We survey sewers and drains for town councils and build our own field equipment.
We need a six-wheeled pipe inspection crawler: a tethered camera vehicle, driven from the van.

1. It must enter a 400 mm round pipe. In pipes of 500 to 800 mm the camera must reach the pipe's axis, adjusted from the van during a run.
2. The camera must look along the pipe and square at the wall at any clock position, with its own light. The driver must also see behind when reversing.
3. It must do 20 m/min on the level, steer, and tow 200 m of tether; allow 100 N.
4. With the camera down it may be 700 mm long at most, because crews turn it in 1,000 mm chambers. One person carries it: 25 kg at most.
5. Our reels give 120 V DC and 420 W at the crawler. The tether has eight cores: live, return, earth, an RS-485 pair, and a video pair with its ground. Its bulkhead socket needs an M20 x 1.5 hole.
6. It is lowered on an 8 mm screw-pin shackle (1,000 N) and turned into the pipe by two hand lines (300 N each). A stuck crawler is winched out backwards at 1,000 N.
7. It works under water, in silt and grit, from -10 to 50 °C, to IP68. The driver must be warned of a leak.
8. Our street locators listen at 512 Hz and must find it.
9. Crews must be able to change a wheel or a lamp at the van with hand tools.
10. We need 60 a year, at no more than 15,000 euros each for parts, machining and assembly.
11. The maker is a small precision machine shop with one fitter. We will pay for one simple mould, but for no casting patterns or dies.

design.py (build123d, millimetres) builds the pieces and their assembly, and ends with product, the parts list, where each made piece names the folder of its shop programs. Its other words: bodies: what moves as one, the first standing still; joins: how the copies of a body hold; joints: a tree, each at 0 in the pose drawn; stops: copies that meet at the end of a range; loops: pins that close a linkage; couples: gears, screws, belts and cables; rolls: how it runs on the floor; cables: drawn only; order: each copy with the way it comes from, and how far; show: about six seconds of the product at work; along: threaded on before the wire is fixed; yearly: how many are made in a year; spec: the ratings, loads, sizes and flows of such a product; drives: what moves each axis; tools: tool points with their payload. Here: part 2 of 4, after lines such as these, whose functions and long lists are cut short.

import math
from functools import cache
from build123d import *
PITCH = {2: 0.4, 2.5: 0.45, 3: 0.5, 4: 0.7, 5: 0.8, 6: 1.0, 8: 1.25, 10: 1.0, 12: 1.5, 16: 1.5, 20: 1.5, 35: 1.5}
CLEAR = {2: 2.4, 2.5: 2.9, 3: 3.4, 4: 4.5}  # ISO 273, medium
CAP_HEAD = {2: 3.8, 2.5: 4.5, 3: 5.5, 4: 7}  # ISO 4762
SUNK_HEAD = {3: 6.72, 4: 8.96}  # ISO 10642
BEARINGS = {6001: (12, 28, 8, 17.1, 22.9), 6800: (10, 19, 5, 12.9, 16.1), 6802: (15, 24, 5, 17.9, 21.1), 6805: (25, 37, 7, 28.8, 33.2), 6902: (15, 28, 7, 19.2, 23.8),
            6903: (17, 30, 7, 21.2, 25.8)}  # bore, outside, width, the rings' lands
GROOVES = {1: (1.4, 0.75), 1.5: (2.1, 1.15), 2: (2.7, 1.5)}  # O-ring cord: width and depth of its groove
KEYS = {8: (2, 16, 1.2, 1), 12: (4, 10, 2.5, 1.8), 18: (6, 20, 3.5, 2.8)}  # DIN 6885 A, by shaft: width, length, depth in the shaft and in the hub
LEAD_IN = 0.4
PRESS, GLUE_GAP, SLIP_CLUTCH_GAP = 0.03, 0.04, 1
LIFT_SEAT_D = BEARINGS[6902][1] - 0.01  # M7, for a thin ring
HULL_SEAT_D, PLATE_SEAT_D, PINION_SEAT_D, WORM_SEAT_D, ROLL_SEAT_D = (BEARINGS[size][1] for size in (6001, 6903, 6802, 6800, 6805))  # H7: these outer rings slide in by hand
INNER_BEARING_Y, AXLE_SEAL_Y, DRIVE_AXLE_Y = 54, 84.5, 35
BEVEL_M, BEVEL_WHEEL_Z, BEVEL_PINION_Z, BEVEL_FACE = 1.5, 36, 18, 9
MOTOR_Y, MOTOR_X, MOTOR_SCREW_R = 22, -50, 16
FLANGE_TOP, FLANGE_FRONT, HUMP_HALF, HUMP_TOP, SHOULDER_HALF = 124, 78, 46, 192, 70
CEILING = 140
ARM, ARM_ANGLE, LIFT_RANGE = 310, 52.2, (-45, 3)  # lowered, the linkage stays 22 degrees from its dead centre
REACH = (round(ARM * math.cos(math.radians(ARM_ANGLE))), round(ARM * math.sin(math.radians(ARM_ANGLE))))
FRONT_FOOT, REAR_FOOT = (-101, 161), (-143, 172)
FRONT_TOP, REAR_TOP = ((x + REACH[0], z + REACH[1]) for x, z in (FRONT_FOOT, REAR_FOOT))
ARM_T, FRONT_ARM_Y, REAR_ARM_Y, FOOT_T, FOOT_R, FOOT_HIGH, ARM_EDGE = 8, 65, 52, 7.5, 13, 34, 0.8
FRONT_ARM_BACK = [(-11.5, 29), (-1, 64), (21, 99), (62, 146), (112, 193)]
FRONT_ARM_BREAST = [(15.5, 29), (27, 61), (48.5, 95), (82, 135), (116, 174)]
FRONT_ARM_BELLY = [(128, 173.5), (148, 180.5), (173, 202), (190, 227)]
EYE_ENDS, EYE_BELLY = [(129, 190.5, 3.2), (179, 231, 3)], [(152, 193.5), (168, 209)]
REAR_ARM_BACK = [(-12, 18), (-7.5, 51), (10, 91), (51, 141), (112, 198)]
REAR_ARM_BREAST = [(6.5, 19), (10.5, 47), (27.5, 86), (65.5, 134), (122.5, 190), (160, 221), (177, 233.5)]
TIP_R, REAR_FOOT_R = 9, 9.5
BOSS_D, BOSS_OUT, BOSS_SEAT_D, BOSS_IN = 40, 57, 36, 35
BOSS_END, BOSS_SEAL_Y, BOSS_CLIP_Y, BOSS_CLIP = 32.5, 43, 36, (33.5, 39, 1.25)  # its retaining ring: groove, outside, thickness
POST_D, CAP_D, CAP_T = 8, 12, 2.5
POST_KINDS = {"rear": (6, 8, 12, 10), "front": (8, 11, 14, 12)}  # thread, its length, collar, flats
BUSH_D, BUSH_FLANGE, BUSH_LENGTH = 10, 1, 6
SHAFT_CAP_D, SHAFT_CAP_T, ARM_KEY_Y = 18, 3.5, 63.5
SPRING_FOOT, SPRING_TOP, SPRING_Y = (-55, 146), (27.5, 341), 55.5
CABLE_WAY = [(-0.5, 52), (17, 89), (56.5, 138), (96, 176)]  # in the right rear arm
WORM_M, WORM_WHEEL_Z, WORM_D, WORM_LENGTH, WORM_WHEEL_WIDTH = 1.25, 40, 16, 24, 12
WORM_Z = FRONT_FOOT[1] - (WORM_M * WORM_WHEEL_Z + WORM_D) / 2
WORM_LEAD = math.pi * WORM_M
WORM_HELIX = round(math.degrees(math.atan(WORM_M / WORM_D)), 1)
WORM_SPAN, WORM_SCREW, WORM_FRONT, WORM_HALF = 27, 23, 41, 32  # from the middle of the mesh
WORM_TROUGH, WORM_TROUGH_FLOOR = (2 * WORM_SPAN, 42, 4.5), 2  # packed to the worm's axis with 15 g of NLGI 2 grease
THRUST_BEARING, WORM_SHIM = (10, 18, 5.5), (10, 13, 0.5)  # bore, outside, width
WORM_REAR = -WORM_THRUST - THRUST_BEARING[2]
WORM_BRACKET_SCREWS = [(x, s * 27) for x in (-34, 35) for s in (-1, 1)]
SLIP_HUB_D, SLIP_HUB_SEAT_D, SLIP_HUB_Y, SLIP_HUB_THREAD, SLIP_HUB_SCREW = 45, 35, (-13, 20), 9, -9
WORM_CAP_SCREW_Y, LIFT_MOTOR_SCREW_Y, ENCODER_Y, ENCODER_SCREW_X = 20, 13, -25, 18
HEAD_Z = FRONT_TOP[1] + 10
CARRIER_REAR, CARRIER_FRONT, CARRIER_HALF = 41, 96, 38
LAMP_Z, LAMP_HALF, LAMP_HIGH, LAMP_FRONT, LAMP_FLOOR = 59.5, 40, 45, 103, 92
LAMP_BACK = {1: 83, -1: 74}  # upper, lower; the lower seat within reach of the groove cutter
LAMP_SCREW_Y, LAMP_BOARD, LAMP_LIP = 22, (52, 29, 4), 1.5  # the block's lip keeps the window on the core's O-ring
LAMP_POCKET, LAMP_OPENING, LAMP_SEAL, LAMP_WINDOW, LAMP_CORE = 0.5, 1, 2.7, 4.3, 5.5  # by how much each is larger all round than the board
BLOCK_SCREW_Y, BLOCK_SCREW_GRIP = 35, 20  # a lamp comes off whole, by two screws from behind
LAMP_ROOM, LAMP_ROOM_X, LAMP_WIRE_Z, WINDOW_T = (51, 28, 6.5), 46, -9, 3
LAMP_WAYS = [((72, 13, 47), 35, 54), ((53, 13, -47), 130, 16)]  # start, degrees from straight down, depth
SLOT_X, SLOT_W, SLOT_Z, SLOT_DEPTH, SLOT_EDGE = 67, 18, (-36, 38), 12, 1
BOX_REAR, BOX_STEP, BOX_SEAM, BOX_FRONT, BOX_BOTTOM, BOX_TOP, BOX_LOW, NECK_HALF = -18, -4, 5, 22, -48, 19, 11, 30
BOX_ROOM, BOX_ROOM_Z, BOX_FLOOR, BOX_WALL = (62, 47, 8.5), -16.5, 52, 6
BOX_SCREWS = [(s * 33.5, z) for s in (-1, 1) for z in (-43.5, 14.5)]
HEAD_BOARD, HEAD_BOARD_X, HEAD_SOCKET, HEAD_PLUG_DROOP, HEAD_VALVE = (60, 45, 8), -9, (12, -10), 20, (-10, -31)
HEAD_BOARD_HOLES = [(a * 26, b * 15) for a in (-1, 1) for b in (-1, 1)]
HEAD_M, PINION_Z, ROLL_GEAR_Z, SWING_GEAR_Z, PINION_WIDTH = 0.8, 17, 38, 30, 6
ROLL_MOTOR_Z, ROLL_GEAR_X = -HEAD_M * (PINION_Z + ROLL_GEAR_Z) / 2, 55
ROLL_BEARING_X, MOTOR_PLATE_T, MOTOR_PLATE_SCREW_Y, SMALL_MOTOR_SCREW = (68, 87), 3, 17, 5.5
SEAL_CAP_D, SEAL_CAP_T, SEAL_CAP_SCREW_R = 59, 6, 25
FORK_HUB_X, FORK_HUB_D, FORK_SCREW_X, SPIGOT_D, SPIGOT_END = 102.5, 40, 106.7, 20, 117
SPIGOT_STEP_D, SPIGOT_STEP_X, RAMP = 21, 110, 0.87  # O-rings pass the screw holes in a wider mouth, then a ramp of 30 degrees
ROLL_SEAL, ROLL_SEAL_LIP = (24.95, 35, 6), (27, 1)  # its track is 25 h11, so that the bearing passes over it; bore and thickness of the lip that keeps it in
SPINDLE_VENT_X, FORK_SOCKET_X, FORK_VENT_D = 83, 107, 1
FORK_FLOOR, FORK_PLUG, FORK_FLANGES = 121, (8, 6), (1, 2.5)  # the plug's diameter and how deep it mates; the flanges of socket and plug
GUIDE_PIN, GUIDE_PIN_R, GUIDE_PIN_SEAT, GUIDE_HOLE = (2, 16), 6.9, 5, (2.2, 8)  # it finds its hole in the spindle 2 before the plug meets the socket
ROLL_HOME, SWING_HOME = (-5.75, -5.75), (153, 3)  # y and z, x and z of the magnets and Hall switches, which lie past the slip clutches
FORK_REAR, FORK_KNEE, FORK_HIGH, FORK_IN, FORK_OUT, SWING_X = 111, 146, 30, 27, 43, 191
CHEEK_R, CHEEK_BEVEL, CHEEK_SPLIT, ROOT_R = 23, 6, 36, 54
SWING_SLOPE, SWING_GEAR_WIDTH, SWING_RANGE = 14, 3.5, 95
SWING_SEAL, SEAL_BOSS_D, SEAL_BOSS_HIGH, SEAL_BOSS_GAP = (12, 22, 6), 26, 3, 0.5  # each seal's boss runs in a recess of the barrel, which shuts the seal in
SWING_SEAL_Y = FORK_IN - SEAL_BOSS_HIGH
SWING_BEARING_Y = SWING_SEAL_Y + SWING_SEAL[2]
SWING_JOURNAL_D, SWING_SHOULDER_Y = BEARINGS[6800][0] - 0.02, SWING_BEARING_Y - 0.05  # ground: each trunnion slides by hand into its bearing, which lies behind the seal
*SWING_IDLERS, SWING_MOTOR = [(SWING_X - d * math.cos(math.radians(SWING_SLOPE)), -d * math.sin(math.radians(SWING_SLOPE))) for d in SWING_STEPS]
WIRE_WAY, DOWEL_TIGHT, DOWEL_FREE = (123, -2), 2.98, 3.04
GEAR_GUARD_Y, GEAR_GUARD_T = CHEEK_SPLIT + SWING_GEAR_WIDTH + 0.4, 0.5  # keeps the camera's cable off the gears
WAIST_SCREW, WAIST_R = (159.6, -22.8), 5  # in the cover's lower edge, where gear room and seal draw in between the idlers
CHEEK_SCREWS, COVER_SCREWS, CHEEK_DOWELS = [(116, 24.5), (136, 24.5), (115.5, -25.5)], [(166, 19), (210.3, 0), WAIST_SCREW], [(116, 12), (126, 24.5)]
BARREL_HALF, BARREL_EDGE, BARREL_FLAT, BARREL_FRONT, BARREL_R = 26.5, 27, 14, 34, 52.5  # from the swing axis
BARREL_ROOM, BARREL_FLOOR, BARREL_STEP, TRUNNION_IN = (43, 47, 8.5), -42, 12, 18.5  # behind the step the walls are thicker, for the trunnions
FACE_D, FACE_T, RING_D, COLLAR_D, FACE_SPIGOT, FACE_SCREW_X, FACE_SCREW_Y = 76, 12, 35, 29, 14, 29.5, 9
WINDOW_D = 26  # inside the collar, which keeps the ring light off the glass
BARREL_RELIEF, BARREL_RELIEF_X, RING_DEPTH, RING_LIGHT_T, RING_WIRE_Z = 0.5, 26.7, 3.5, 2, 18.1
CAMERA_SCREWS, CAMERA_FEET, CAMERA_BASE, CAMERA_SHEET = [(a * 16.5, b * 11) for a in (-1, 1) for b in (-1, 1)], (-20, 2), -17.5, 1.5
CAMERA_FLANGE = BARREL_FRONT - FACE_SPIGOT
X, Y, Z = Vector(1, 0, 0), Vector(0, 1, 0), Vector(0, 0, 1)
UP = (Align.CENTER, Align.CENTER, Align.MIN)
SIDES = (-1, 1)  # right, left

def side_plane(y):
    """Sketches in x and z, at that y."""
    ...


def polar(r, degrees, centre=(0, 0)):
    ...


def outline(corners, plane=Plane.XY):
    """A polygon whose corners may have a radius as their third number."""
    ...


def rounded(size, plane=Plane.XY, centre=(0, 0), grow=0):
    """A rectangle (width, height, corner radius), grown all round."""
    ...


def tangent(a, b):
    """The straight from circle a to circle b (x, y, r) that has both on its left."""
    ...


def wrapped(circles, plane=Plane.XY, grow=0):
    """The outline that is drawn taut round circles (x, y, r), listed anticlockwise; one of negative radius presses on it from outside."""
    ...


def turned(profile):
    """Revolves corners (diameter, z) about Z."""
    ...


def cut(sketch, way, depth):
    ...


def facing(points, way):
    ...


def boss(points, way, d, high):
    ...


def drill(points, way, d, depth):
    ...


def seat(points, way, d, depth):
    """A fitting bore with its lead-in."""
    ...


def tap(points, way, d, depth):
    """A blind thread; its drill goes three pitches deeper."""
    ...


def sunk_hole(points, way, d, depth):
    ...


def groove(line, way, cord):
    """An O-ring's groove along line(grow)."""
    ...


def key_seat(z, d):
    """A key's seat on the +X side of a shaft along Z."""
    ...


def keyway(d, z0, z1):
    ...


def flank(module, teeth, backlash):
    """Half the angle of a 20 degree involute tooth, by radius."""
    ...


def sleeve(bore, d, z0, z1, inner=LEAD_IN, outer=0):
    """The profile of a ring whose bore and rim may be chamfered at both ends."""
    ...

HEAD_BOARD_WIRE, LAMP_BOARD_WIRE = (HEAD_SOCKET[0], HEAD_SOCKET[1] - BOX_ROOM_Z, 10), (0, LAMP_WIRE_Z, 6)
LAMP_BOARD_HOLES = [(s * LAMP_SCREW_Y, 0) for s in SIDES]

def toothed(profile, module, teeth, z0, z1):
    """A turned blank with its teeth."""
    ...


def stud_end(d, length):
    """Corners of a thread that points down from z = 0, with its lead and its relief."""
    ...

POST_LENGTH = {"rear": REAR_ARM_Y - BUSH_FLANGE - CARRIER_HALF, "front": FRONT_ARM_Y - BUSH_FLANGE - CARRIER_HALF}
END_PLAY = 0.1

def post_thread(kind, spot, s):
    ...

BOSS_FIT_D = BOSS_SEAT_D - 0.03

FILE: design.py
BOSS_GROOVES = [(BOSS_CLIP[0], BOSS_CLIP_Y - BOSS_CLIP[2] - 0.05, BOSS_CLIP_Y), (BOSS_SEAT_D - 2 * GROOVES[1.5][1], *[BOSS_SEAL_Y + s * GROOVES[1.5][0] / 2 for s in SIDES])]  # retaining ring, O-ring
BOSS_SHOULDER = BOSS_IN + BEARINGS[6902][2] + 0.1
PIVOT_BOSS = [(LIFT_SEAT_D + 2 * LEAD_IN, BOSS_END), (BOSS_FIT_D - 0.8, BOSS_END), (BOSS_FIT_D, BOSS_END + LEAD_IN), *[c for d, a, b in BOSS_GROOVES for c in ((BOSS_FIT_D, a), (d, a), (d, b), (BOSS_FIT_D, b))],
              (BOSS_FIT_D, HUMP_HALF), (BOSS_D - 1.6, HUMP_HALF), (BOSS_D, HUMP_HALF + 0.8), (BOSS_D, BOSS_OUT - 2.5), (BOSS_D - 5, BOSS_OUT), (26.8, BOSS_OUT), (26, BOSS_OUT - LEAD_IN), (26, BOSS_OUT - 7),
              (23, BOSS_OUT - 7), (23, BOSS_SHOULDER), (LIFT_SEAT_D, BOSS_SHOULDER), (LIFT_SEAT_D, BOSS_END + LEAD_IN)]


@cache
def make_pivot_boss():
    with BuildPart() as part:
        turned(PIVOT_BOSS)
    return part.part


FOOT_Y, SHAFT_END = FRONT_ARM_Y - FOOT_T, FRONT_ARM_Y + ARM_T - SHAFT_CAP_T - 0.2
LIFT_JOURNAL_D = 14.99  # g6, ground: the bearing slides over the seal's track
SHAFT_HALF = [(18, BOSS_IN - 0.5), (17, BOSS_IN), (LIFT_JOURNAL_D, BOSS_IN), (LIFT_JOURNAL_D, FOOT_Y - 1), (14.2, FOOT_Y), (12, FOOT_Y), (12, SHAFT_END - 0.5), (11, SHAFT_END), (0, SHAFT_END)]
LIFT_SHAFT = [(d, -z) for d, z in SHAFT_HALF[::-1]] + [(18, SLIP_HUB_Y[0] - 4), (22, SLIP_HUB_Y[0] - 4), (22, SLIP_HUB_Y[0]), (18, SLIP_HUB_Y[0])] + SHAFT_HALF
LIFT_KEYS = [(-ARM_KEY_Y, 12), (sum(SLIP_HUB_Y) / 2, 18), (ARM_KEY_Y, 12)]


@cache
def make_lift_shaft():
    with BuildPart() as shaft:
        turned(LIFT_SHAFT)
        for s in SIDES:
            tap([(0, 0, s * SHAFT_END)], -s * Z, 4, 10)
        for z, d in LIFT_KEYS:
            key_seat(z, d)
    return shaft.part


WORM_TIP, WORM_ROOT, WORM_BODY = WORM_D + 2 * WORM_M, WORM_D - 2.5 * WORM_M, 12.6
WORM_GAP = WORM_LEAD / 2 - 2.5 * WORM_M * math.tan(math.radians(20)) + 0.04  # at the root
WORM = [(0, WORM_REAR), (9.2, WORM_REAR), (10, WORM_REAR + LEAD_IN), (10, -WORM_SPAN), (WORM_BODY, -WORM_SPAN), (WORM_BODY, -WORM_LENGTH / 2 - 2.5), (WORM_TIP, -WORM_LENGTH / 2), (WORM_TIP, WORM_LENGTH / 2),
        (WORM_BODY, WORM_LENGTH / 2 + 2.5), (WORM_BODY, WORM_SPAN), (10, WORM_SPAN), (10, -WORM_REAR - LEAD_IN), (9.2, -WORM_REAR), (6.8, -WORM_REAR), (6, -WORM_REAR - LEAD_IN), (6, 19), (0, 19)]


@cache
def make_worm():
    over = WORM_TIP / 2 + 0.2
    wide = WORM_GAP / 2 + (over - WORM_ROOT / 2) * math.tan(math.radians(20))
    with BuildPart(mode=Mode.PRIVATE) as turn:
        section = outline([(WORM_ROOT / 2, -WORM_GAP / 2), (over, -wide), (over, wide), (WORM_ROOT / 2, WORM_GAP / 2)], Plane.XZ)
        sweep(section, Edge.make_helix(WORM_LEAD, WORM_LEAD, WORM_D / 2), is_frenet=True)
    with BuildPart() as worm:
        turned(WORM)
        for k in range(-4, 4):
            with Locations((0, 0, k * WORM_LEAD)):
                add(turn.part, mode=Mode.SUBTRACT)
        drill([(0, 0, WORM_SCREW)], X, 3, WORM_BODY)
    return worm.part


WORM_BRACKET_TOP = CEILING - WORM_Z


@cache
def make_worm_bracket():
    """About the worm's axis; its floor, the sealed bearings and the cap keep the grease in and off the boards"""
    top = WORM_BRACKET_TOP
    with BuildPart() as bracket:
        extrude(rounded((WORM_FRONT - WORM_REAR, 2 * WORM_HALF, 2), centre=((WORM_FRONT + WORM_REAR) / 2, 0)), top, both=True)
        cut(rounded(WORM_TROUGH, Plane.XY.offset(top)), -Z, 2 * top - WORM_TROUGH_FLOOR)
        seat([(WORM_REAR, 0, 0)], X, WORM_SEAT_D, 0.1 - 2 * WORM_REAR)
        seat([(WORM_FRONT, 0, 0)], -X, 16, 5)
        drill([(WORM_FRONT, s * LIFT_MOTOR_SCREW_Y, 0) for s in SIDES], -X, CLEAR[3], WORM_FRONT - WORM_SPAN)
        drill([(WORM_REAR, s * LIFT_MOTOR_SCREW_Y, 0) for s in SIDES], X, 5, -WORM_REAR - WORM_SPAN)  # for the key
        tap([(WORM_REAR, s * WORM_CAP_SCREW_Y, 0) for s in SIDES], X, 3, 7)
        drill([(x, y, -top) for x, y in WORM_BRACKET_SCREWS], Z, CLEAR[4], 2 * top)
        tap([(s * ENCODER_SCREW_X, ENCODER_Y, top) for s in SIDES], -Z, 3, 6.5)
    return bracket.part


WORM_CAP, WORM_CAP_T = (50, 23, 4), 6
WORM_CAP_HOLES = [(0, 11, 1), *[(s * WORM_CAP_SCREW_Y, CLEAR[3], WORM_CAP_T) for s in SIDES]]  # place, diameter, depth; the blind one clears the worm's end


@cache
def make_worm_cap():
    with BuildPart() as cap:
        extrude(rounded(WORM_CAP), WORM_CAP_T)
        for x, d, depth in WORM_CAP_HOLES:
            drill([(x, 0, WORM_CAP_T)], -Z, d, depth)
    return cap.part


# arms: x and y as the hull's x and z from the lower pivot, z outward from the inner face
def faired(leaving, arriving, *points):
    """A smooth line through points, with its direction at both ends."""
    return Edge.make_spline([Vector(p) for p in points], [Vector(leaving), Vector(arriving)], scale=False)


def pivot_eye(points):
    seat([(x, y, 0) for x, y in points], Z, BUSH_D, ARM_T)
    drill([(x, y, ARM_T) for x, y in points], -Z, CAP_D + 0.4, CAP_T + 0.1)


@cache
def make_right_front_arm():
    with BuildSketch() as shape:
        with BuildLine():
            foot = CenterArc((0, 0), FOOT_R, 180, 180)
            tip = CenterArc(REACH, TIP_R, -22, 150)
            add(faired(-(foot % 0), -(tip % 1), foot @ 0, *FRONT_ARM_BACK, tip @ 1))
            add(faired(foot % 1, polar(1, 48), foot @ 1, *FRONT_ARM_BREAST))
            add(faired(polar(1, -12), tip % 0, FRONT_ARM_BREAST[-1], *FRONT_ARM_BELLY, tip @ 0))
        make_face()
        fillet(shape.vertices().sort_by_distance((*FRONT_ARM_BREAST[-1], 0))[0], 3.5)
        with BuildLine():
            low = CenterArc(EYE_ENDS[0][:2], EYE_ENDS[0][2], 129, 141)
            high = CenterArc(EYE_ENDS[1][:2], EYE_ENDS[1][2], -28, 157)
            Line(low @ 0, high @ 1)
            add(faired(low % 1, high % 0, low @ 1, *EYE_BELLY, high @ 0))
        make_face(mode=Mode.SUBTRACT)
    with BuildPart() as arm:
        extrude(Pos(0, 0, -FOOT_T) * shape.sketch, ARM_T + FOOT_T, dir=Z)
        chamfer(arm.faces().sort_by(Axis.Z)[-1].edges(), ARM_EDGE)
        extrude(outline([(FOOT_HIGH - 1, -FOOT_T - 1), (2 * ARM, -FOOT_T - 1), (2 * ARM, 0), (FOOT_HIGH + FOOT_T, 0)], Plane.YZ), ARM, both=True, mode=Mode.SUBTRACT)
        seat([(0, 0, -FOOT_T)], Z, 12, ARM_T + FOOT_T)
        drill([(0, 0, ARM_T)], -Z, SHAFT_CAP_D + 0.4, SHAFT_CAP_T)
        with Locations((0, 0, -FOOT_T)):
            Box(KEYS[12][0], 6 + KEYS[12][3], ARM_T + FOOT_T, align=(Align.CENTER, Align.MIN, Align.MIN), mode=Mode.SUBTRACT)
        pivot_eye([REACH])
        for d, depth in ((5, 5.8), (5 - PITCH[5], 7.2)):  # M5 for the ball stud
            drill([(SPRING_TOP[0] - FRONT_FOOT[0], SPRING_TOP[1] - FRONT_FOOT[1], 0)], Z, d, depth)
    return arm.part


@cache
def make_left_front_arm():
    return mirror(make_right_front_arm(), Plane.XY)


@cache
def rear_arm():
    with BuildSketch() as shape:
        with BuildLine():
            foot = CenterArc((0, 0), REAR_FOOT_R, 194, 190)
            tip = CenterArc(REACH, TIP_R, -95, 220)
            add(faired(-(foot % 0), -(tip % 1), foot @ 0, *REAR_ARM_BACK, tip @ 1))
            add(faired(foot % 1, tip % 0, foot @ 1, *REAR_ARM_BREAST, tip @ 0))
        make_face()
    with BuildPart() as arm:
        extrude(shape.sketch, ARM_T, dir=Z)
        chamfer(arm.faces().sort_by(Axis.Z)[-1].edges(), ARM_EDGE)
        pivot_eye([(0, 0), REACH])
    return arm.part


def cable_way(width, start=0.0, end=1.0, aside=0.0):
    """A round-ended strip along the cable's way."""
    spots = [start + (end - start) * k / 6 for k in range(7)]
    left, right = ([CABLE_LINE @ t + Z.cross(CABLE_LINE % t) * (s * width / 2 - aside) for t in spots] for s in (1, -1))
    with BuildSketch() as strip:
        with BuildLine():
            Spline(*left)
            Spline(*right)
            RadiusArc(left[-1], right[-1], width / 2 + 1e-6)
            RadiusArc(right[0], left[0], width / 2 + 1e-6)
        make_face()
    return strip.sketch


CABLE_D, CABLE_COVER_T = 5, 1
CABLE_LINE = Edge.make_spline([Vector(*p) for p in CABLE_WAY])
CABLE_COVER_SCREWS = [tuple(CABLE_LINE @ t - Z.cross(CABLE_LINE % t) * 5.2)[:2] for t in (0.2, 0.4, 0.6, 0.8)]


@cache
def make_right_rear_arm():
    with BuildPart() as arm:
        add(rear_arm())
        cut(cable_way(CABLE_D + 0.2), Z, CABLE_D + 0.2)
        tap([(x, y, 0) for x, y in CABLE_COVER_SCREWS], Z, 2, 4.5)
    return arm.part


@cache
def make_left_rear_arm():
    return mirror(rear_arm(), Plane.XY)


@cache
def make_cable_cover():
    with BuildPart() as cover:
        extrude(cable_way(11.6, 0.17, 0.83, 2.3), CABLE_COVER_T, dir=Z)
        drill([(x, y, 0) for x, y in CABLE_COVER_SCREWS], Z, CLEAR[2], CABLE_COVER_T)
    return cover.part


JOURNAL_D = POST_D - 0.04


def post_profile(kind):
    d, length, collar_d, _ = POST_KINDS[kind]
    collar, end = POST_LENGTH[kind] - END_PLAY, POST_LENGTH[kind] + BUSH_FLANGE + ARM_T - CAP_T
    return stud_end(d, length) + [(collar_d, 0), (collar_d, collar), (JOURNAL_D, collar), (JOURNAL_D, end - LEAD_IN), (POST_D - 0.8, end), (0, end)]


def post(kind):
    """A pivot that stands out from the hump or the carrier"""
    profile, (*_, collar_d, flats) = post_profile(kind), POST_KINDS[kind]
    with BuildPart() as part:
        turned(profile)
        with Locations(*[(s * (flats / 2 + 1), 0, POST_LENGTH[kind] - 5) for s in SIDES]):
            Box(2, collar_d, 5, align=UP, mode=Mode.SUBTRACT)
        tap([(0, 0, profile[-1][1])], -Z, 3, 8.5)
    return part.part


@cache
def make_rear_post():
    return post("rear")


@cache
def make_front_post():
    return post("front")


def cap_profile(d, thickness, screw):
    """A flush washer for a countersunk screw, its outer face on z = 0"""
    return [(CLEAR[screw], -thickness), (d, -thickness), (d, 0), (SUNK_HEAD[screw], 0), (CLEAR[screw], (CLEAR[screw] - SUNK_HEAD[screw]) / 2)]


PIVOT_CAP, SHAFT_CAP = cap_profile(CAP_D, CAP_T, 3), cap_profile(SHAFT_CAP_D, SHAFT_CAP_T, 4)


def plain(profile):
    with BuildPart() as part:
        turned(profile)
    return part.part


@cache
def make_pivot_cap():
    return plain(PIVOT_CAP)


@cache
def make_shaft_cap():
    return plain(SHAFT_CAP)


# ================================================================ head: x as the hull's, z from the roll axis
def cross_plane(x):
    """Sketches in y and z, at that x."""
    return Plane.YZ.offset(x)


def lamp_line(s):
    return lambda grow: rounded(LAMP_BOARD, cross_plane(LAMP_BACK[s]), (0, s * LAMP_Z), LAMP_SEAL + grow)


def box_line(grow):
    return rounded(BOX_ROOM, cross_plane(BOX_SEAM), (0, BOX_ROOM_Z), grow + 2.2)


def cap_line(grow):
    with BuildSketch(cross_plane(CARRIER_FRONT)) as sketch:
        Circle(20.75 + grow)
    return sketch.sketch


def box_outline(x, half, top):
    return rounded((2 * half, top - BOX_BOTTOM, 4), cross_plane(x), (0, (top + BOX_BOTTOM) / 2))


SEAL_CAP_SCREWS = [polar(SEAL_CAP_SCREW_R, a) for a in range(45, 360, 90)]
POSTS = {kind: (x, z - HEAD_Z) for kind, (x, z) in (("front", FRONT_TOP), ("rear", REAR_TOP))}


def lamp_way(degrees):
    return Vector(-math.sin(math.radians(degrees)), 0, -math.cos(math.radians(degrees)))


@cache
def make_carrier():
    notch = LAMP_Z - LAMP_HIGH / 2
    with BuildSketch(cross_plane(CARRIER_REAR)) as section:
        with Locations((0, LAMP_Z - 1), (0, 1 - LAMP_Z)):
            RectangleRounded(2 * LAMP_HALF - 1, LAMP_HIGH - 2, 16)
        Rectangle(2 * CARRIER_HALF, 2 * LAMP_Z - 10)
        fillet([v for v in section.vertices() if abs(abs(v.X) - CARRIER_HALF) < 0.01], 8.5)
    with BuildPart() as carrier:
        extrude(section.sketch, CARRIER_FRONT - CARRIER_REAR, dir=X)
        fillet(carrier.faces().sort_by(Axis.X)[0].edges(), 3)
        for s, back in LAMP_BACK.items():
            cut(outline([(back, s * notch), (LAMP_FRONT, s * notch), (LAMP_FRONT, s * 90), (back, s * 90)], side_plane(-50)), Y, 100)
        # rear extension on a narrower neck
        extrude(box_outline(BOX_SEAM, CARRIER_HALF, BOX_TOP), BOX_FRONT - BOX_SEAM, dir=X)
        with Locations((BOX_FRONT, 0, BOX_BOTTOM)):
            Box(CARRIER_REAR - BOX_FRONT, 2 * NECK_HALF, BOX_TOP - BOX_BOTTOM, align=(Align.MIN, Align.CENTER, Align.MIN))
        for s in SIDES:
            cut(wrapped([(SLOT_X, SLOT_Z[0] + SLOT_W / 2, SLOT_W / 2), (SLOT_X, SLOT_Z[1] - SLOT_W / 2, SLOT_W / 2)], side_plane(s * (CARRIER_HALF - SLOT_DEPTH))), s * Y, 2 * SLOT_DEPTH)
            chamfer(carrier.edges(Select.LAST).group_by(Axis((0, 0, 0), s * Y))[-1], SLOT_EDGE)
            for kind, spot in POSTS.items():
                post_thread(kind, spot, s)
            # lamp seats
            cut(rounded(LAMP_ROOM, cross_plane(LAMP_ROOM_X), (0, s * LAMP_Z)), X, LAMP_BACK[s] - LAMP_ROOM_X)
            groove(lamp_line(s), -X, 1.5)
            heads = [(LAMP_BACK[s] - BLOCK_SCREW_GRIP, k * BLOCK_SCREW_Y, s * LAMP_Z) for k in SIDES]
            drill(heads, X, CLEAR[3], BLOCK_SCREW_GRIP)
            drill(heads, -X, 6, LAMP_BACK[s] - BLOCK_SCREW_GRIP - CARRIER_REAR)
        # motor room, gear chamber and spindle bore
        cut(box_line(-2.2), X, BOX_FRONT - BOX_SEAM - 4)
        cut(rounded((46, *BOX_ROOM[1:]), cross_plane(BOX_SEAM), (0, BOX_ROOM_Z)), X, BOX_FLOOR - BOX_SEAM)
        groove(box_line, X, 1.5)
        tap([(BOX_SEAM, y, z) for y, z in BOX_SCREWS], X, 3, 8)
        seat([(CARRIER_FRONT, 0, 0)], -X, ROLL_SEAT_D, CARRIER_FRONT - ROLL_BEARING_X[0])
        drill([(CARRIER_FRONT, 0, 0)], -X, 34, CARRIER_FRONT - BOX_FLOOR - 1)
        cut(wrapped([(0, ROLL_MOTOR_Z, 9), (0, -2, 9)], cross_plane(BOX_FLOOR)), X, ROLL_GEAR_X + PINION_WIDTH + 1.5 - BOX_FLOOR)
        tap([(BOX_FLOOR, s * MOTOR_PLATE_SCREW_Y, ROLL_MOTOR_Z) for s in SIDES], X, 3, 6)
        groove(cap_line, -X, 1.5)
        tap([(CARRIER_FRONT, y, z) for y, z in SEAL_CAP_SCREWS], -X, 3, 7)
        for start, degrees, depth in LAMP_WAYS:
            drill([Vector(start) - lamp_way(degrees) * 5], lamp_way(degrees), 6, depth + 5)
    return carrier.part


@cache
def make_rear_cap():
    with BuildPart() as cap:
        extrude(box_outline(BOX_REAR, CARRIER_HALF, BOX_LOW), BOX_STEP - BOX_REAR, dir=X)
        chamfer(cap.faces().sort_by(Axis.X)[0].edges(), 1)
        extrude(box_outline(BOX_STEP, CARRIER_HALF, BOX_TOP), BOX_SEAM - BOX_STEP, dir=X)
        cut(box_line(-2.2), -X, BOX_SEAM - HEAD_BOARD_X)
        cut(rounded((44, *BOX_ROOM[1:]), cross_plane(BOX_REAR + BOX_WALL), (0, BOX_ROOM_Z)), X, 10)
        tap([(HEAD_BOARD_X, y, BOX_ROOM_Z + z) for y, z in HEAD_BOARD_HOLES], -X, 2.5, 5)
        drill([(BOX_REAR, *HEAD_SOCKET)], X, 16, BOX_WALL)  # M16 x 1.5
        drill([(BOX_REAR, *HEAD_VALVE)], X, 10, BOX_WALL)  # M10 x 1
        drill([(BOX_SEAM, y, z) for y, z in BOX_SCREWS], -X, CLEAR[3], BOX_SEAM - BOX_STEP)
        drill([(BOX_STEP, y, z) for y, z in BOX_SCREWS], -X, 6, 20)
    return cap.part


LAMP_DEPTH, CORE_FACE, BLOCK_GAP = LAMP_FRONT - LAMP_FLOOR, -LAMP_LIP - WINDOW_T - 0.1, 0.1


def lamp_shape(z, grow):
    return rounded(LAMP_BOARD, Plane.XY.offset(z), grow=grow)


def lamp_block(s):
    """About the middle of its face; its step clamps the core to the carrier."""
    back = LAMP_BACK[s] + BLOCK_GAP - LAMP_FRONT
    with BuildPart() as block:
        extrude(rounded((2 * LAMP_HALF, LAMP_HIGH - 0.2, 6)), back)
        chamfer(block.faces().sort_by(Axis.Z)[-1].edges(), 1.2)
        for z, grow in ((0, LAMP_OPENING), (-LAMP_LIP, LAMP_WINDOW + 0.2), (CORE_FACE, LAMP_CORE + 0.1)):
            cut(lamp_shape(z, grow), -Z, z - back)
        tap([(k * BLOCK_SCREW_Y, 0, back) for k in SIDES], Z, 3, 6)
    return block.part


def lamp_core(s):
    """Carries the board and leads its heat into the carrier"""
    back = LAMP_BACK[s] - LAMP_FRONT
    with BuildPart() as core:
        extrude(lamp_shape(back, LAMP_CORE), CORE_FACE - back)
        cut(lamp_shape(-LAMP_DEPTH, LAMP_POCKET), Z, LAMP_DEPTH)
        groove(lambda grow: lamp_shape(CORE_FACE, LAMP_SEAL + grow), -Z, 1.5)
        tap([(x, y, -LAMP_DEPTH) for x, y in LAMP_BOARD_HOLES], -Z, 3, 5.5)
        drill([(0, LAMP_WIRE_Z, back)], Z, LAMP_BOARD_WIRE[2], -back)
    return core.part


def make_upper_lamp_block():
    return lamp_block(1)


def make_lower_lamp_block():
    return lamp_block(-1)


def make_upper_lamp_core():
    return lamp_core(1)


def make_lower_lamp_core():
    return lamp_core(-1)

# turned pieces on the roll axis: z is the hull's x
ROLL_BEARING_END = ROLL_BEARING_X[1] + BEARINGS[6805][2]
SEAL_CAP_FRONT = CARRIER_FRONT + SEAL_CAP_T
SEAL_CAP_BACK, ROLL_SEAL_END = ROLL_BEARING_END + END_PLAY, SEAL_CAP_FRONT - ROLL_SEAL_LIP[1]
SEAL_CAP = [(ROLL_SEAL[1] + 0.6, SEAL_CAP_BACK), (36.65, SEAL_CAP_BACK), (36.95, SEAL_CAP_BACK + LEAD_IN), (36.95, CARRIER_FRONT), (SEAL_CAP_D, CARRIER_FRONT), (SEAL_CAP_D, SEAL_CAP_FRONT - 0.6),
            (SEAL_CAP_D - 1.2, SEAL_CAP_FRONT), (ROLL_SEAL_LIP[0], SEAL_CAP_FRONT), (ROLL_SEAL_LIP[0], ROLL_SEAL_END), (ROLL_SEAL[1], ROLL_SEAL_END), (ROLL_SEAL[1], SEAL_CAP_BACK + 0.8)]
SLIP_RING_D, SLIP_RING_LENGTH, SPIGOT_SEAL_X = 12.5, 26, 113.5
ROLL_TRACK = (ROLL_BEARING_END + 1, FORK_HUB_X - 1)  # ground for the seal
SPINDLE = [(SLIP_RING_D + 0.85, ROLL_GEAR_X), (19.2, ROLL_GEAR_X), (20, ROLL_GEAR_X + LEAD_IN), (20, ROLL_GEAR_X + PINION_WIDTH), (23, ROLL_GEAR_X + PINION_WIDTH), (23, ROLL_BEARING_X[0] - 1.5),
           (25, ROLL_BEARING_X[0] - 0.5), (25, ROLL_BEARING_X[0] + 7), (28.5, ROLL_BEARING_X[0] + 7), (28.5, ROLL_BEARING_X[1]), (25, ROLL_BEARING_X[1]), (25, ROLL_BEARING_END), *[(ROLL_SEAL[0], x) for x in ROLL_TRACK],
           (ROLL_SEAL[0] - 0.7, FORK_HUB_X), (SPIGOT_STEP_D - 0.02, FORK_HUB_X), (SPIGOT_STEP_D - 0.02, SPIGOT_STEP_X - 0.2), (SPIGOT_D - 0.02, SPIGOT_STEP_X + 0.3),
           (SPIGOT_D - 0.02, SPIGOT_SEAL_X - 1.05), (SPIGOT_D - 2.3, SPIGOT_SEAL_X - 1.05), (SPIGOT_D - 2.3, SPIGOT_SEAL_X + 1.05), (SPIGOT_D - 0.02, SPIGOT_SEAL_X + 1.05),
           (SPIGOT_D - 0.02, SPIGOT_END - 0.5), (SPIGOT_D - 1, SPIGOT_END), (10, SPIGOT_END), (10, ROLL_GEAR_X + SLIP_RING_LENGTH), (SLIP_RING_D + 0.05, ROLL_GEAR_X + SLIP_RING_LENGTH), (SLIP_RING_D + 0.05, ROLL_GEAR_X + LEAD_IN)]
SPINDLE_FLATS, ROLL_MAGNET, SWING_MAGNET = 20, (2, 2), (3, 2)
ROLL_MAGNET_AT = (ROLL_HOME[1], -ROLL_HOME[0], ROLL_GEAR_X)


@cache
def make_seal_cap():
    with BuildPart() as cap:
        turned(SEAL_CAP)
        sunk_hole([(x, y, SEAL_CAP_FRONT) for x, y in SEAL_CAP_SCREWS], -Z, 3, SEAL_CAP_T)
    return cap.part


@cache
def make_spindle():
    with BuildPart() as spindle:
        turned(SPINDLE)
        with Locations(*[(s * (SPINDLE_FLATS / 2 + 1), 0, FORK_SCREW_X) for s in SIDES]):
            Box(2, SPIGOT_D, 5, mode=Mode.SUBTRACT)
        drill([(GUIDE_PIN_R, 0, SPIGOT_END)], -Z, *GUIDE_HOLE)
        drill([ROLL_MAGNET_AT], Z, ROLL_MAGNET[0] + 0.05, ROLL_MAGNET[1])
        drill([(0, 0, SPINDLE_VENT_X)], X, 2, ROLL_SEAT_D / 2)  # lets the nitrogen past the slip ring to the fork and the camera
    return spindle.part


HEAD_GEARS = {"pinion": (PINION_Z, 2, PINION_WIDTH), "roll": (ROLL_GEAR_Z, 20 + SLIP_CLUTCH_GAP, PINION_WIDTH), "idler": (SWING_GEAR_Z, 4.04, SWING_GEAR_WIDTH), "swing": (SWING_GEAR_Z, 10 + SLIP_CLUTCH_GAP, SWING_GEAR_WIDTH)}  # teeth, bore, width


def head_gear_profile(kind):
    teeth, bore, width = HEAD_GEARS[kind]
    return sleeve(bore, HEAD_M * (teeth + 2), 0, width, 0.3 * (kind != "pinion"))


def head_gear(kind):
    with BuildPart() as part:
        toothed(head_gear_profile(kind), HEAD_M, HEAD_GEARS[kind][0], 0, HEAD_GEARS[kind][2])
    return part.part


PINION_BORE, PINION_FLAT = 3 + GLUE_GAP, 1 + GLUE_GAP / 2


@cache
def make_head_pinion():
    with BuildPart() as pinion:
        add(head_gear("pinion"))
        with BuildSketch():  # for the motor's D shaft
            Circle(PINION_BORE / 2)
            split(bisect_by=Plane.YZ.offset(PINION_FLAT), keep=Keep.BOTTOM)
        extrude(amount=PINION_WIDTH, mode=Mode.SUBTRACT)
    return pinion.part


def make_roll_gear():
    return head_gear("roll")


@cache
def make_swing_idler():
    return head_gear("idler")


def make_swing_gear():
    return head_gear("swing")


MOTOR_PLATE_HOLES = [(0, ROLL_MOTOR_Z, 6.1), (0, 0, 8), *[(s * SMALL_MOTOR_SCREW, ROLL_MOTOR_Z, CLEAR[2]) for s in SIDES], *[(s * MOTOR_PLATE_SCREW_Y, ROLL_MOTOR_Z, CLEAR[3]) for s in SIDES]]
MOTOR_PLATE = [(-22, -31, 4), (22, -31, 4), (22, -15, 4), (11, -9, 4), (11, 6, 5), (-11, 6, 5), (-11, -9, 4), (-22, -15, 4)]


def make_motor_plate():
    with BuildPart() as plate:
        extrude(outline(MOTOR_PLATE), MOTOR_PLATE_T, dir=Z)
        for x, y, d in MOTOR_PLATE_HOLES:
            drill([(x, y, 0)], Z, d, MOTOR_PLATE_T)
        drill([(*ROLL_HOME, 0)], Z, 4, MOTOR_PLATE_T)  # M4
    return plate.part


# ---------------------------------------------------------------- fork
def cheek_outline(y):
    return wrapped([(FORK_REAR, -FORK_HIGH, 0), (FORK_KNEE, -FORK_HIGH, 0), (SWING_X, 0, CHEEK_R), (FORK_KNEE, FORK_HIGH, 0), (FORK_REAR, FORK_HIGH, 0)], side_plane(y))


def bevel_section(s, depth):
    """The wedge that a 45 degree bevel leaves at that depth; it runs out just behind the knees."""
    tip = (SWING_X, 0, CHEEK_R - CHEEK_BEVEL)
    angle = math.radians(tangent(tip, (FORK_KNEE - 4, FORK_HIGH, 0))[2])
    half = (tip[2] + depth + (SWING_X - FORK_HUB_X) * math.cos(angle)) / math.sin(angle)
    return wrapped([(FORK_HUB_X, -half, 0), (SWING_X, 0, tip[2] + depth), (FORK_HUB_X, half, 0)], side_plane(s * (FORK_OUT - depth)))


def cheek(s, inner):
    """A cheek from that y outward, bevelled round its tip."""
    extrude(cheek_outline(s * inner), FORK_OUT - inner, dir=s * Y)
    loft([bevel_section(s, depth) for depth in (-1, FORK_OUT - inner + 1)], ruled=True, mode=Mode.INTERSECT)


def root_line(grow):
    return wrapped([(*SWING_MOTOR, 8.5), (*WIRE_WAY, 5.5)], side_plane(FORK_IN), grow + 1.7)


def train_line(grow, plane=side_plane(CHEEK_SPLIT)):
    room = HEAD_M * (SWING_GEAR_Z / 2 + 2)
    return wrapped([(*SWING_MOTOR, 8.6), (*SWING_IDLERS[1], room), (*WAIST_SCREW, -WAIST_R), (*SWING_IDLERS[0], room), (SWING_X, 0, room + 0.2), (*WIRE_WAY, 4.5)], plane, grow + 1.7)


def trunnion_seat(s):
    mouth, step = ([(SWING_X, s * y, 0)] for y in (SWING_SEAL_Y, SWING_BEARING_Y))
    boss(mouth, s * Y, SEAL_BOSS_D, SEAL_BOSS_HIGH)
    seat(mouth, s * Y, *SWING_SEAL[1:])
    seat(step, s * Y, *BEARINGS[6800][1:3])
    drill(step, s * Y, 16.5, CHEEK_SPLIT - SWING_BEARING_Y)


@cache
def make_fork():
    with BuildPart() as fork:
        cheek(-1, FORK_IN)
        with BuildSketch(side_plane(-FORK_IN)) as root:
            with Locations((FORK_REAR, 0)):
                Rectangle(FORK_KNEE - 1 - FORK_REAR, 2 * FORK_HIGH, align=(Align.MIN, Align.CENTER))
            with Locations((SWING_X, 0)):
                Circle(ROOT_R, mode=Mode.SUBTRACT)
        extrude(amount=2 * FORK_IN, dir=Y)
        boss([(FORK_HUB_X, 0, 0)], X, FORK_HUB_D, FORK_REAR - FORK_HUB_X)
        # spindle seat, motor room and the seat of the drive cheek
        seat([(FORK_HUB_X, 0, 0)], X, SPIGOT_STEP_D, SPIGOT_STEP_X - FORK_HUB_X)
        drill([(FORK_HUB_X, 0, 0)], X, SPIGOT_D, FORK_FLOOR - FORK_HUB_X)
        drill([(FORK_FLOOR, 0, GUIDE_PIN_R)], X, GUIDE_PIN[0], GUIDE_PIN_SEAT + 1)
        with facing([(SPIGOT_STEP_X, 0, 0)], X):
            Cone(SPIGOT_STEP_D / 2, SPIGOT_D / 2, RAMP, align=UP, mode=Mode.SUBTRACT)
        drill([(FORK_SCREW_X, 0, -FORK_HUB_D / 2)], Z, 4, FORK_HUB_D)
        cut(root_line(-1.7), -Y, 48)
        groove(root_line, -Y, 1)
        tap([(x, FORK_IN, z) for x, z in CHEEK_SCREWS], -Y, 2.5, 8)
        drill([(x, FORK_IN, z) for x, z in CHEEK_DOWELS], -Y, DOWEL_TIGHT, 6)
        trunnion_seat(-1)
    return fork.part


SWING_MOTOR_SCREWS = [(SWING_MOTOR[0] + s * SMALL_MOTOR_SCREW, SWING_MOTOR[1]) for s in SIDES]


@cache
def make_drive_cheek():
    """The left cheek's inner half carries the swing motor and its gears"""
    thickness = CHEEK_SPLIT - FORK_IN
    through = lambda spots, d, depth=thickness: drill([(x, CHEEK_SPLIT, z) for x, z in spots], -Y, d, depth)
    with BuildPart() as part:
        extrude(cheek_outline(FORK_IN), thickness, dir=Y)
        trunnion_seat(1)
        through([SWING_MOTOR], 16.4, thickness - MOTOR_PLATE_T)
        through([SWING_MOTOR], 6.1)
        through([WIRE_WAY], 7)
        through(SWING_MOTOR_SCREWS, CLEAR[2])
        through(SWING_IDLERS, 4, 7)
        through([SWING_HOME], 4.1, thickness - 1)
        through(CHEEK_SCREWS, CLEAR[2.5])
        through(COVER_SCREWS, 2.5)
        through(CHEEK_DOWELS, DOWEL_FREE)
        groove(train_line, -Y, 1)
    return part.part


CHEEK_SCREW_Y, COVER_SCREW_Y, WIRE_Y, WIRE_ROOM = 40, 38.5, 41.05, 5.7


@cache
def make_cheek_cover():
    with BuildPart() as cover:
        cheek(1, CHEEK_SPLIT)
        cut(train_line(-1.7), Y, GEAR_GUARD_Y + GEAR_GUARD_T - CHEEK_SPLIT)
        cut(wrapped([(*WIRE_WAY, 3.5), (SWING_X, 0, 3.5), (*SWING_HOME, 3.5)], side_plane(CHEEK_SPLIT)), Y, WIRE_ROOM)
        drill([(x, CHEEK_SPLIT, z) for x, z in CHEEK_SCREWS + COVER_SCREWS], Y, CLEAR[2.5], 10)
        drill([(x, CHEEK_SCREW_Y, z) for x, z in CHEEK_SCREWS], Y, 5, 10)
        drill([(x, COVER_SCREW_Y, z) for x, z in COVER_SCREWS], Y, 5, 10)
    return cover.part


def make_gear_guard():
    """Lies between the cover and the ends of the idler pins and the cable bush"""
    with BuildPart() as guard:
        extrude(train_line(-1.9, Plane.XY), GEAR_GUARD_T, dir=Z)
        for spot, d in ((WIRE_WAY, 5), (SWING_HOME, 5), ((SWING_X, 0), 6)):
            drill([(*spot, 0)], Z, d, GEAR_GUARD_T)
    return guard.part


# ---------------------------------------------------------------- camera: about the swing axis
TRUNNION_FACE, TRUNNION_SEAT_D, TRUNNION_FLATS = SWING_SEAL_Y - SEAL_BOSS_GAP, 14, 15
BARREL_RECESS_D = SEAL_BOSS_D + 2 * SEAL_BOSS_GAP


@cache
def make_barrel():
    with BuildPart() as barrel:
        crown = [(BARREL_HALF, BARREL_EDGE), (BARREL_FLAT, FORK_HIGH), (-BARREL_FLAT, FORK_HIGH), (-BARREL_HALF, BARREL_EDGE)]
        extrude(outline(crown + [(-y, -z) for y, z in crown], cross_plane(BARREL_FRONT)), BARREL_FRONT + BARREL_R + 1, dir=-X)
        with BuildSketch(Plane.XZ):
            Circle(BARREL_R)
        extrude(amount=FORK_IN, both=True, mode=Mode.INTERSECT)
        cut(rounded(BARREL_ROOM, cross_plane(BARREL_FRONT)), -X, BARREL_FRONT - BARREL_STEP)
        cut(rounded((2 * TRUNNION_IN, *BARREL_ROOM[1:]), cross_plane(BARREL_STEP)), -X, BARREL_STEP - BARREL_FLOOR)
        mouth = [(BARREL_FRONT, BARREL_RELIEF + LEAD_IN), (BARREL_FRONT - LEAD_IN, BARREL_RELIEF), (BARREL_RELIEF_X, BARREL_RELIEF), (BARREL_RELIEF_X - RAMP, 0)]
        loft([rounded(BARREL_ROOM, cross_plane(x), grow=grow) for x, grow in mouth], ruled=True, mode=Mode.SUBTRACT)
        for s in SIDES:
            drill([(0, s * TRUNNION_FACE, 0)], s * Y, BARREL_RECESS_D, BARREL_HALF - TRUNNION_FACE)
        drill([(0, -TRUNNION_FACE, 0)], Y, 18.2, 1)
        seat([(0, 1 - TRUNNION_FACE, 0)], Y, TRUNNION_SEAT_D, 2 * TRUNNION_FACE)
        cut(rounded((18.4, TRUNNION_FLATS + 0.1, 3), side_plane(TRUNNION_FACE)), -Y, 1)  # takes the drive trunnion's flats
        drill([(SWING_HOME[0] - SWING_X, BARREL_HALF, SWING_HOME[1])], -Y, SWING_MAGNET[0] + 0.05, SWING_MAGNET[1])
        for s in SIDES:
            sunk_hole([(FACE_SCREW_X, k * FACE_SCREW_Y, s * FORK_HIGH) for k in SIDES], -s * Z, 3, 8)
    return barrel.part


def trunnion_profile(end, bore):
    return [(bore, TRUNNION_IN), (TRUNNION_SEAT_D - 0.8, TRUNNION_IN), (TRUNNION_SEAT_D - GLUE_GAP, TRUNNION_IN + 0.5), (TRUNNION_SEAT_D - GLUE_GAP, TRUNNION_FACE - 1), (18, TRUNNION_FACE - 1), (18, TRUNNION_FACE),
            (SWING_SEAL[0], TRUNNION_FACE), (SWING_SEAL[0], SWING_BEARING_Y - 1), (11.4, SWING_SHOULDER_Y), (SWING_JOURNAL_D, SWING_SHOULDER_Y),
            (SWING_JOURNAL_D, end - LEAD_IN), (SWING_JOURNAL_D - 2 * LEAD_IN, end), (bore, end)]


TRUNNION, DRIVE_TRUNNION = trunnion_profile(SWING_BEARING_Y + BEARINGS[6800][2], 0), trunnion_profile(CHEEK_SPLIT + SWING_GEAR_WIDTH + 0.2, 6)


def make_trunnion():
    return plain(TRUNNION)


def make_drive_trunnion():
    with BuildPart() as part:
        turned(DRIVE_TRUNNION)
        with Locations(*[(0, s * (TRUNNION_FLATS / 2 + 1), TRUNNION_FACE) for s in SIDES]):
            Box(18, 2, 4, mode=Mode.SUBTRACT)
    return part.part


FACE_X, FACE_SEAL_X, WINDOW_SEAT_X, WINDOW_FLANGE_D = BARREL_FRONT + FACE_T, CAMERA_FLANGE + 3.5, BARREL_FRONT + 5, 34
WINDOW_FLANGE_T = 2.5
GLAND_D, GLAND_DEPTH = WINDOW_D + 2 * GROOVES[1.5][1], 2.7  # for the window's O-ring
GLAND_LEAD_IN, GLAND_ANGLE, GLAND_EDGE_R = 1, 20, 0.3  # the ring goes in on the window, down a ramp with rounded edges to ISO 3601-2
GLAND_MOUTH_D = GLAND_D + 2 * GLAND_LEAD_IN * math.tan(math.radians(GLAND_ANGLE))
WINDOW_SLEEVE = sleeve(30, WINDOW_FLANGE_D, CAMERA_FLANGE, WINDOW_SEAT_X - WINDOW_FLANGE_T, 0, LEAD_IN)  # the camera bracket presses it on the window's flange


def spigot_line(grow, x=FACE_SEAL_X):
    return rounded(BARREL_ROOM, cross_plane(x), grow=grow)


@cache
def make_front_plate():
    width, depth = GROOVES[1.5]
    with BuildPart() as plate:
        with BuildSketch(cross_plane(BARREL_FRONT)):
            Circle(FACE_D / 2)
            Rectangle(2 * BARREL_HALF, FACE_D + 1, mode=Mode.INTERSECT)
        extrude(amount=FACE_T)
        chamfer(plate.faces().sort_by(Axis.X)[-1].edges(), 0.6)
        extrude(spigot_line(-0.05, BARREL_FRONT), FACE_SPIGOT, dir=-X)
        chamfer(plate.faces().sort_by(Axis.X)[0].edges(), 0.6)
        cut(spigot_line(1, FACE_SEAL_X - width / 2) - spigot_line(-depth, FACE_SEAL_X - width / 2), X, width)
        extrude(spigot_line(BARREL_RELIEF - 0.05, BARREL_FRONT), BARREL_FRONT - BARREL_RELIEF_X - 0.2, dir=-X)
        with BuildSketch(cross_plane(FACE_X)):
            Circle(RING_D / 2)
            Circle(COLLAR_D / 2, mode=Mode.SUBTRACT)
        extrude(amount=-RING_DEPTH, mode=Mode.SUBTRACT)
        drill([(FACE_X, 0, 0)], -X, WINDOW_D + 0.2, FACE_T)
        drill([(WINDOW_SEAT_X, 0, 0)], X, GLAND_D, GLAND_DEPTH)
        drill([(WINDOW_SEAT_X, 0, 0)], -X, WINDOW_FLANGE_D + 0.2, 30)
        with facing([(WINDOW_SEAT_X, 0, 0)], X):
            Cone(GLAND_MOUTH_D / 2, GLAND_D / 2, GLAND_LEAD_IN, align=UP, mode=Mode.SUBTRACT)
        fillet(plate.faces(Select.LAST).filter_by(GeomType.CONE).edges().filter_by(GeomType.CIRCLE), GLAND_EDGE_R)
        drill([(CAMERA_FLANGE, 0, RING_WIRE_Z)], X, 3, FACE_X - RING_DEPTH + 1 - CAMERA_FLANGE)  # the ring light's lead is potted in here
        tap([(CAMERA_FLANGE, y, z) for y, z in CAMERA_SCREWS], X, 2.5, 5.2)
        for s in SIDES:
            tap([(FACE_SCREW_X, k * FACE_SCREW_Y, s * (BARREL_ROOM[1] / 2 + BARREL_RELIEF)) for k in SIDES], -s * Z, 3, 5)
    return plate.part


def make_window_sleeve():
    return plain(WINDOW_SLEEVE)


CAMERA_BRACKET_HALF, CAMERA_BRACKET_REAR, CAMERA_BRACKET_TOP, CAMERA_BEND_R, LENS_HOLE_D = 20, -28, 17, 1.5, 25
CAMERA_BASE_HALF, CAMERA_BASE_FRONT = 16, BARREL_STEP + 1  # narrower between the trunnions


def make_camera_bracket():
    """Bent from one strip"""
    inner, low = CAMERA_FLANGE - CAMERA_SHEET, CAMERA_BASE - CAMERA_SHEET
    section = [(CAMERA_BRACKET_REAR, low), (CAMERA_FLANGE, low, CAMERA_BEND_R + CAMERA_SHEET), (CAMERA_FLANGE, CAMERA_BRACKET_TOP), (inner, CAMERA_BRACKET_TOP), (inner, CAMERA_BASE, CAMERA_BEND_R), (CAMERA_BRACKET_REAR, CAMERA_BASE)]
    with BuildPart() as bracket:
        extrude(outline(section, Plane.XZ), CAMERA_BRACKET_HALF, both=True)
        for s in SIDES:
            cut(outline([(CAMERA_BRACKET_REAR, low), (CAMERA_BASE_FRONT, low), (CAMERA_BASE_FRONT, CAMERA_BASE), (CAMERA_BRACKET_REAR, CAMERA_BASE)], side_plane(s * CAMERA_BASE_HALF)), s * Y, CAMERA_BRACKET_HALF)
        drill([(CAMERA_FLANGE, 0, 0)], -X, LENS_HOLE_D, CAMERA_SHEET)
        drill([(CAMERA_FLANGE, y, z) for y, z in CAMERA_SCREWS], -X, CLEAR[2.5], CAMERA_SHEET)
        drill([(x, 0, low) for x in CAMERA_FEET], Z, CLEAR[2.5], CAMERA_SHEET)
    return bracket.part


# ================================================================ bought parts, to their sizes
def hex_socket(z, across, depth):
    with BuildSketch(Plane.XY.offset(z)) as socket:
        RegularPolygon(across / 2, 6, major_radius=False)
    cut(socket.sketch, -Z, depth)


def hexagon(z, across, high):
    with BuildSketch(Plane.XY.offset(z)) as head:
        RegularPolygon(across / 2, 6, major_radius=False)
    extrude(head.sketch, high)


def shank(d, length):
    return [(0, -length), (0.78 * d, -length), (d, 0.11 * d - length)]


@cache
def cap_screw(d, length):
    with BuildPart() as screw:
        turned(shank(d, length) + [(d, 0), (CAP_HEAD[d], 0), (CAP_HEAD[d], 0.9 * d), (CAP_HEAD[d] - 0.2 * d, d), (0, d)])
        hex_socket(d, {2: 1.5, 2.5: 2, 3: 2.5, 4: 3}[d], 0.55 * d)
    return screw.part


@cache
def sunk_screw(d, length):
    with BuildPart() as screw:
        turned(shank(d, length) + [(d, (d - SUNK_HEAD[d]) / 2), (SUNK_HEAD[d], 0), (0, 0)])
        hex_socket(0, {3: 2, 4: 2.5}[d], 0.44 * d)
    return screw.part


@cache
def set_screw(d, length):
    with BuildPart() as screw:
        turned(shank(d, length) + [(d, 0), (0, 0)])
        hex_socket(0, d / 2, 0.4 * length)
    return screw.part


@cache
def dowel(d, length):
    return plain([(0, 0), (0.8 * d, 0), (d, 0.1 * d), (d, length - 0.1 * d), (0.8 * d, length), (0, length)])


@cache
def inner_ring(name):
    bore, _, width, land, _ = BEARINGS[name]
    return plain(sleeve(bore, land, 0, width, 0))


@cache
def outer_ring(name):
    _, d, width, inner, land = BEARINGS[name]
    return plain([(land, 0), (d, 0), (d, width), (land, width), (land, width - 0.3), (inner + 0.2, width - 0.3), (inner + 0.2, 0.3), (land, 0.3)])


@cache
def lip_seal(bore, d, width):
    return plain([(bore + 1.5, 0), (d, 0), (d, width), (bore + 1.5, width), (bore + 1.5, 0.8 * width), (bore, 0.65 * width), (bore, 0.35 * width), (bore + 1.5, 0.2 * width)])


def o_ring(line, cord):
    """A ring of that cord along the outline of a sketch."""
    path = line.face().outer_wire()
    with BuildPart() as ring:
        with BuildSketch(Plane(path @ 0, z_dir=path % 0)):
            Circle(cord / 2)
        sweep(path=path)
    return ring.part


def seated(line, way, cord):
    """An O-ring on the floor of its groove."""
    return o_ring(line(0).moved(Location(way * (GROOVES[cord][1] - cord / 2))), cord)


@cache
def key(d):
    """In its seat, on the +X side of a shaft along Z."""
    width, length, depth, _ = KEYS[d]
    with BuildPart() as part:
        with BuildSketch(Plane.YZ.offset(d / 2 - depth)):
            SlotOverall(length, width, rotation=90)
        extrude(amount=width)
    return part.part


def key_top(d):
    return d / 2 - KEYS[d][2] + KEYS[d][0]


def thrust_bearing(turning):
    """The shaft washer with the balls and their cage, or the housing washer."""
    bore, d, width = THRUST_BEARING
    return plain(sleeve(bore, d - 0.2, 0, width - 1.6, 0) if turning else sleeve(bore + 0.2, d, width - 1.6, width, 0))


WORM_WHEEL_BORE, WORM_WHEEL_D, HOB_OVERSIZE = SLIP_HUB_SEAT_D + 0.06, 53, 4  # the larger radius crowns the teeth


def worm_wheel():
    """Throated: each gap is an arc round the hob, which lies askew by the worm's lead angle."""
    pitch_r, half_width = WORM_M * WORM_WHEEL_Z / 2, WORM_WHEEL_WIDTH / 2
    hob_x = pitch_r + WORM_D / 2 + HOB_OVERSIZE
    _, half = flank(WORM_M, WORM_WHEEL_Z, 0.16)
    sides = [[polar(r, s * (180 / WORM_WHEEL_Z - half(r))) for r in (pitch_r - 1.2 * WORM_M, pitch_r, pitch_r + 1.3 * WORM_M)] for s in SIDES]
    with BuildPart(mode=Mode.PRIVATE) as gap:
        with BuildSketch():
            with BuildLine():
                for side in sides:
                    ThreePointArc(*side)
                for k in (0, -1):
                    Line(sides[0][k], sides[1][k])
            make_face()
        revolve(axis=Axis((hob_x, 0, 0), Y))
    with BuildPart() as wheel:
        turned(sleeve(WORM_WHEEL_BORE, WORM_WHEEL_D, -half_width, half_width))
        Torus(hob_x, hob_x - pitch_r - WORM_M, mode=Mode.SUBTRACT)
        with PolarLocations(0, WORM_WHEEL_Z, start_angle=180 / WORM_WHEEL_Z):
            add(gap.part.rotate(Axis.X, -WORM_HELIX), mode=Mode.SUBTRACT)
    return wheel.part


@cache
def boss_clip():
    """A crescent ring, open toward +X."""
    with BuildPart() as clip:
        turned(sleeve(*BOSS_CLIP[:2], -BOSS_CLIP[2], 0, 0))
        split(bisect_by=Plane.YZ.offset(BOSS_CLIP[0] / 6), keep=Keep.BOTTOM)
    return clip.part


def slip_hub():
    (back, front), face = SLIP_HUB_Y, -WORM_WHEEL_WIDTH / 2
    with BuildPart() as hub:
        turned([(18, back), (SLIP_HUB_D, back), (SLIP_HUB_D, face), (SLIP_HUB_SEAT_D, face), (SLIP_HUB_SEAT_D, front), (18, front)])
        keyway(18, back, front)
        drill([(0, 0, SLIP_HUB_SCREW)], -X, 4, SLIP_HUB_D)
    return hub.part


def slip_hub_nut():
    """With its lining, pressure plate and disc springs."""
    face, free = WORM_WHEEL_WIDTH / 2, SLIP_HUB_SEAT_D + 0.2
    return plain([(free, face), (SLIP_HUB_D, face), (SLIP_HUB_D, SLIP_HUB_Y[1]), (SLIP_HUB_SEAT_D, SLIP_HUB_Y[1]), (SLIP_HUB_SEAT_D, SLIP_HUB_THREAD), (free, SLIP_HUB_THREAD)])


def tolerance_ring(d, width):
    return plain(sleeve(d - PRESS, d + SLIP_CLUTCH_GAP + PRESS, 0, width, 0))


@cache
def bush():
    return plain([(POST_D, -BUSH_FLANGE), (14, -BUSH_FLANGE), (14, 0), (BUSH_D, 0), (BUSH_D, BUSH_LENGTH - BUSH_FLANGE), (POST_D, BUSH_LENGTH - BUSH_FLANGE)])


@cache
def bevel_gear(teeth, mate, bore, hub, screw, screw_d):
    """A straight bevel gear with the apex of its cone at the origin and a tooth on +X."""
    cone, far = math.atan2(teeth, mate), BEVEL_M * math.hypot(teeth, mate) / 2
    near = 1 - BEVEL_FACE / far
    along, out = Vector(math.sin(cone), 0, math.cos(cone)), Vector(math.cos(cone), 0, -math.sin(cone))
    corner = lambda high, k=1: (2 * k * (along * far + out * high).X, k * (along * far + out * high).Z)
    back, virtual = corner(-2 * BEVEL_M), far * math.tan(cone)
    _, half = flank(BEVEL_M, 2 * virtual / BEVEL_M, 0.25)
    side = [polar(virtual + h * BEVEL_M, 90 * BEVEL_M / virtual - half(virtual + h * BEVEL_M)) for h in (-1.25, -0.6, 0, 0.6, 1.15)]
    points = [along * far + out * (r - virtual) + Y * t for r, t in side + [(r, -t) for r, t in side[::-1]]]
    gap = Solid.make_loft([Wire.make_polygon([p * k for p in points]) for k in (near - 0.05, 1.05)], ruled=True)
    with BuildPart() as part:
        turned([(bore, corner(-2 * BEVEL_M, near)[1]), corner(-2 * BEVEL_M, near), corner(BEVEL_M, near), corner(BEVEL_M), back, (hub[0][0], back[1]), *hub, (bore, hub[-1][1])])
        with PolarLocations(0, teeth, start_angle=180 / teeth):
            add(gap, mode=Mode.SUBTRACT)
        drill([(0, 0, screw)], X, screw_d, 15)
        keyway(bore, 0, hub[-1][1])
    return part.part


BEVEL_WHEEL_END = INNER_BEARING_Y - MOTOR_Y
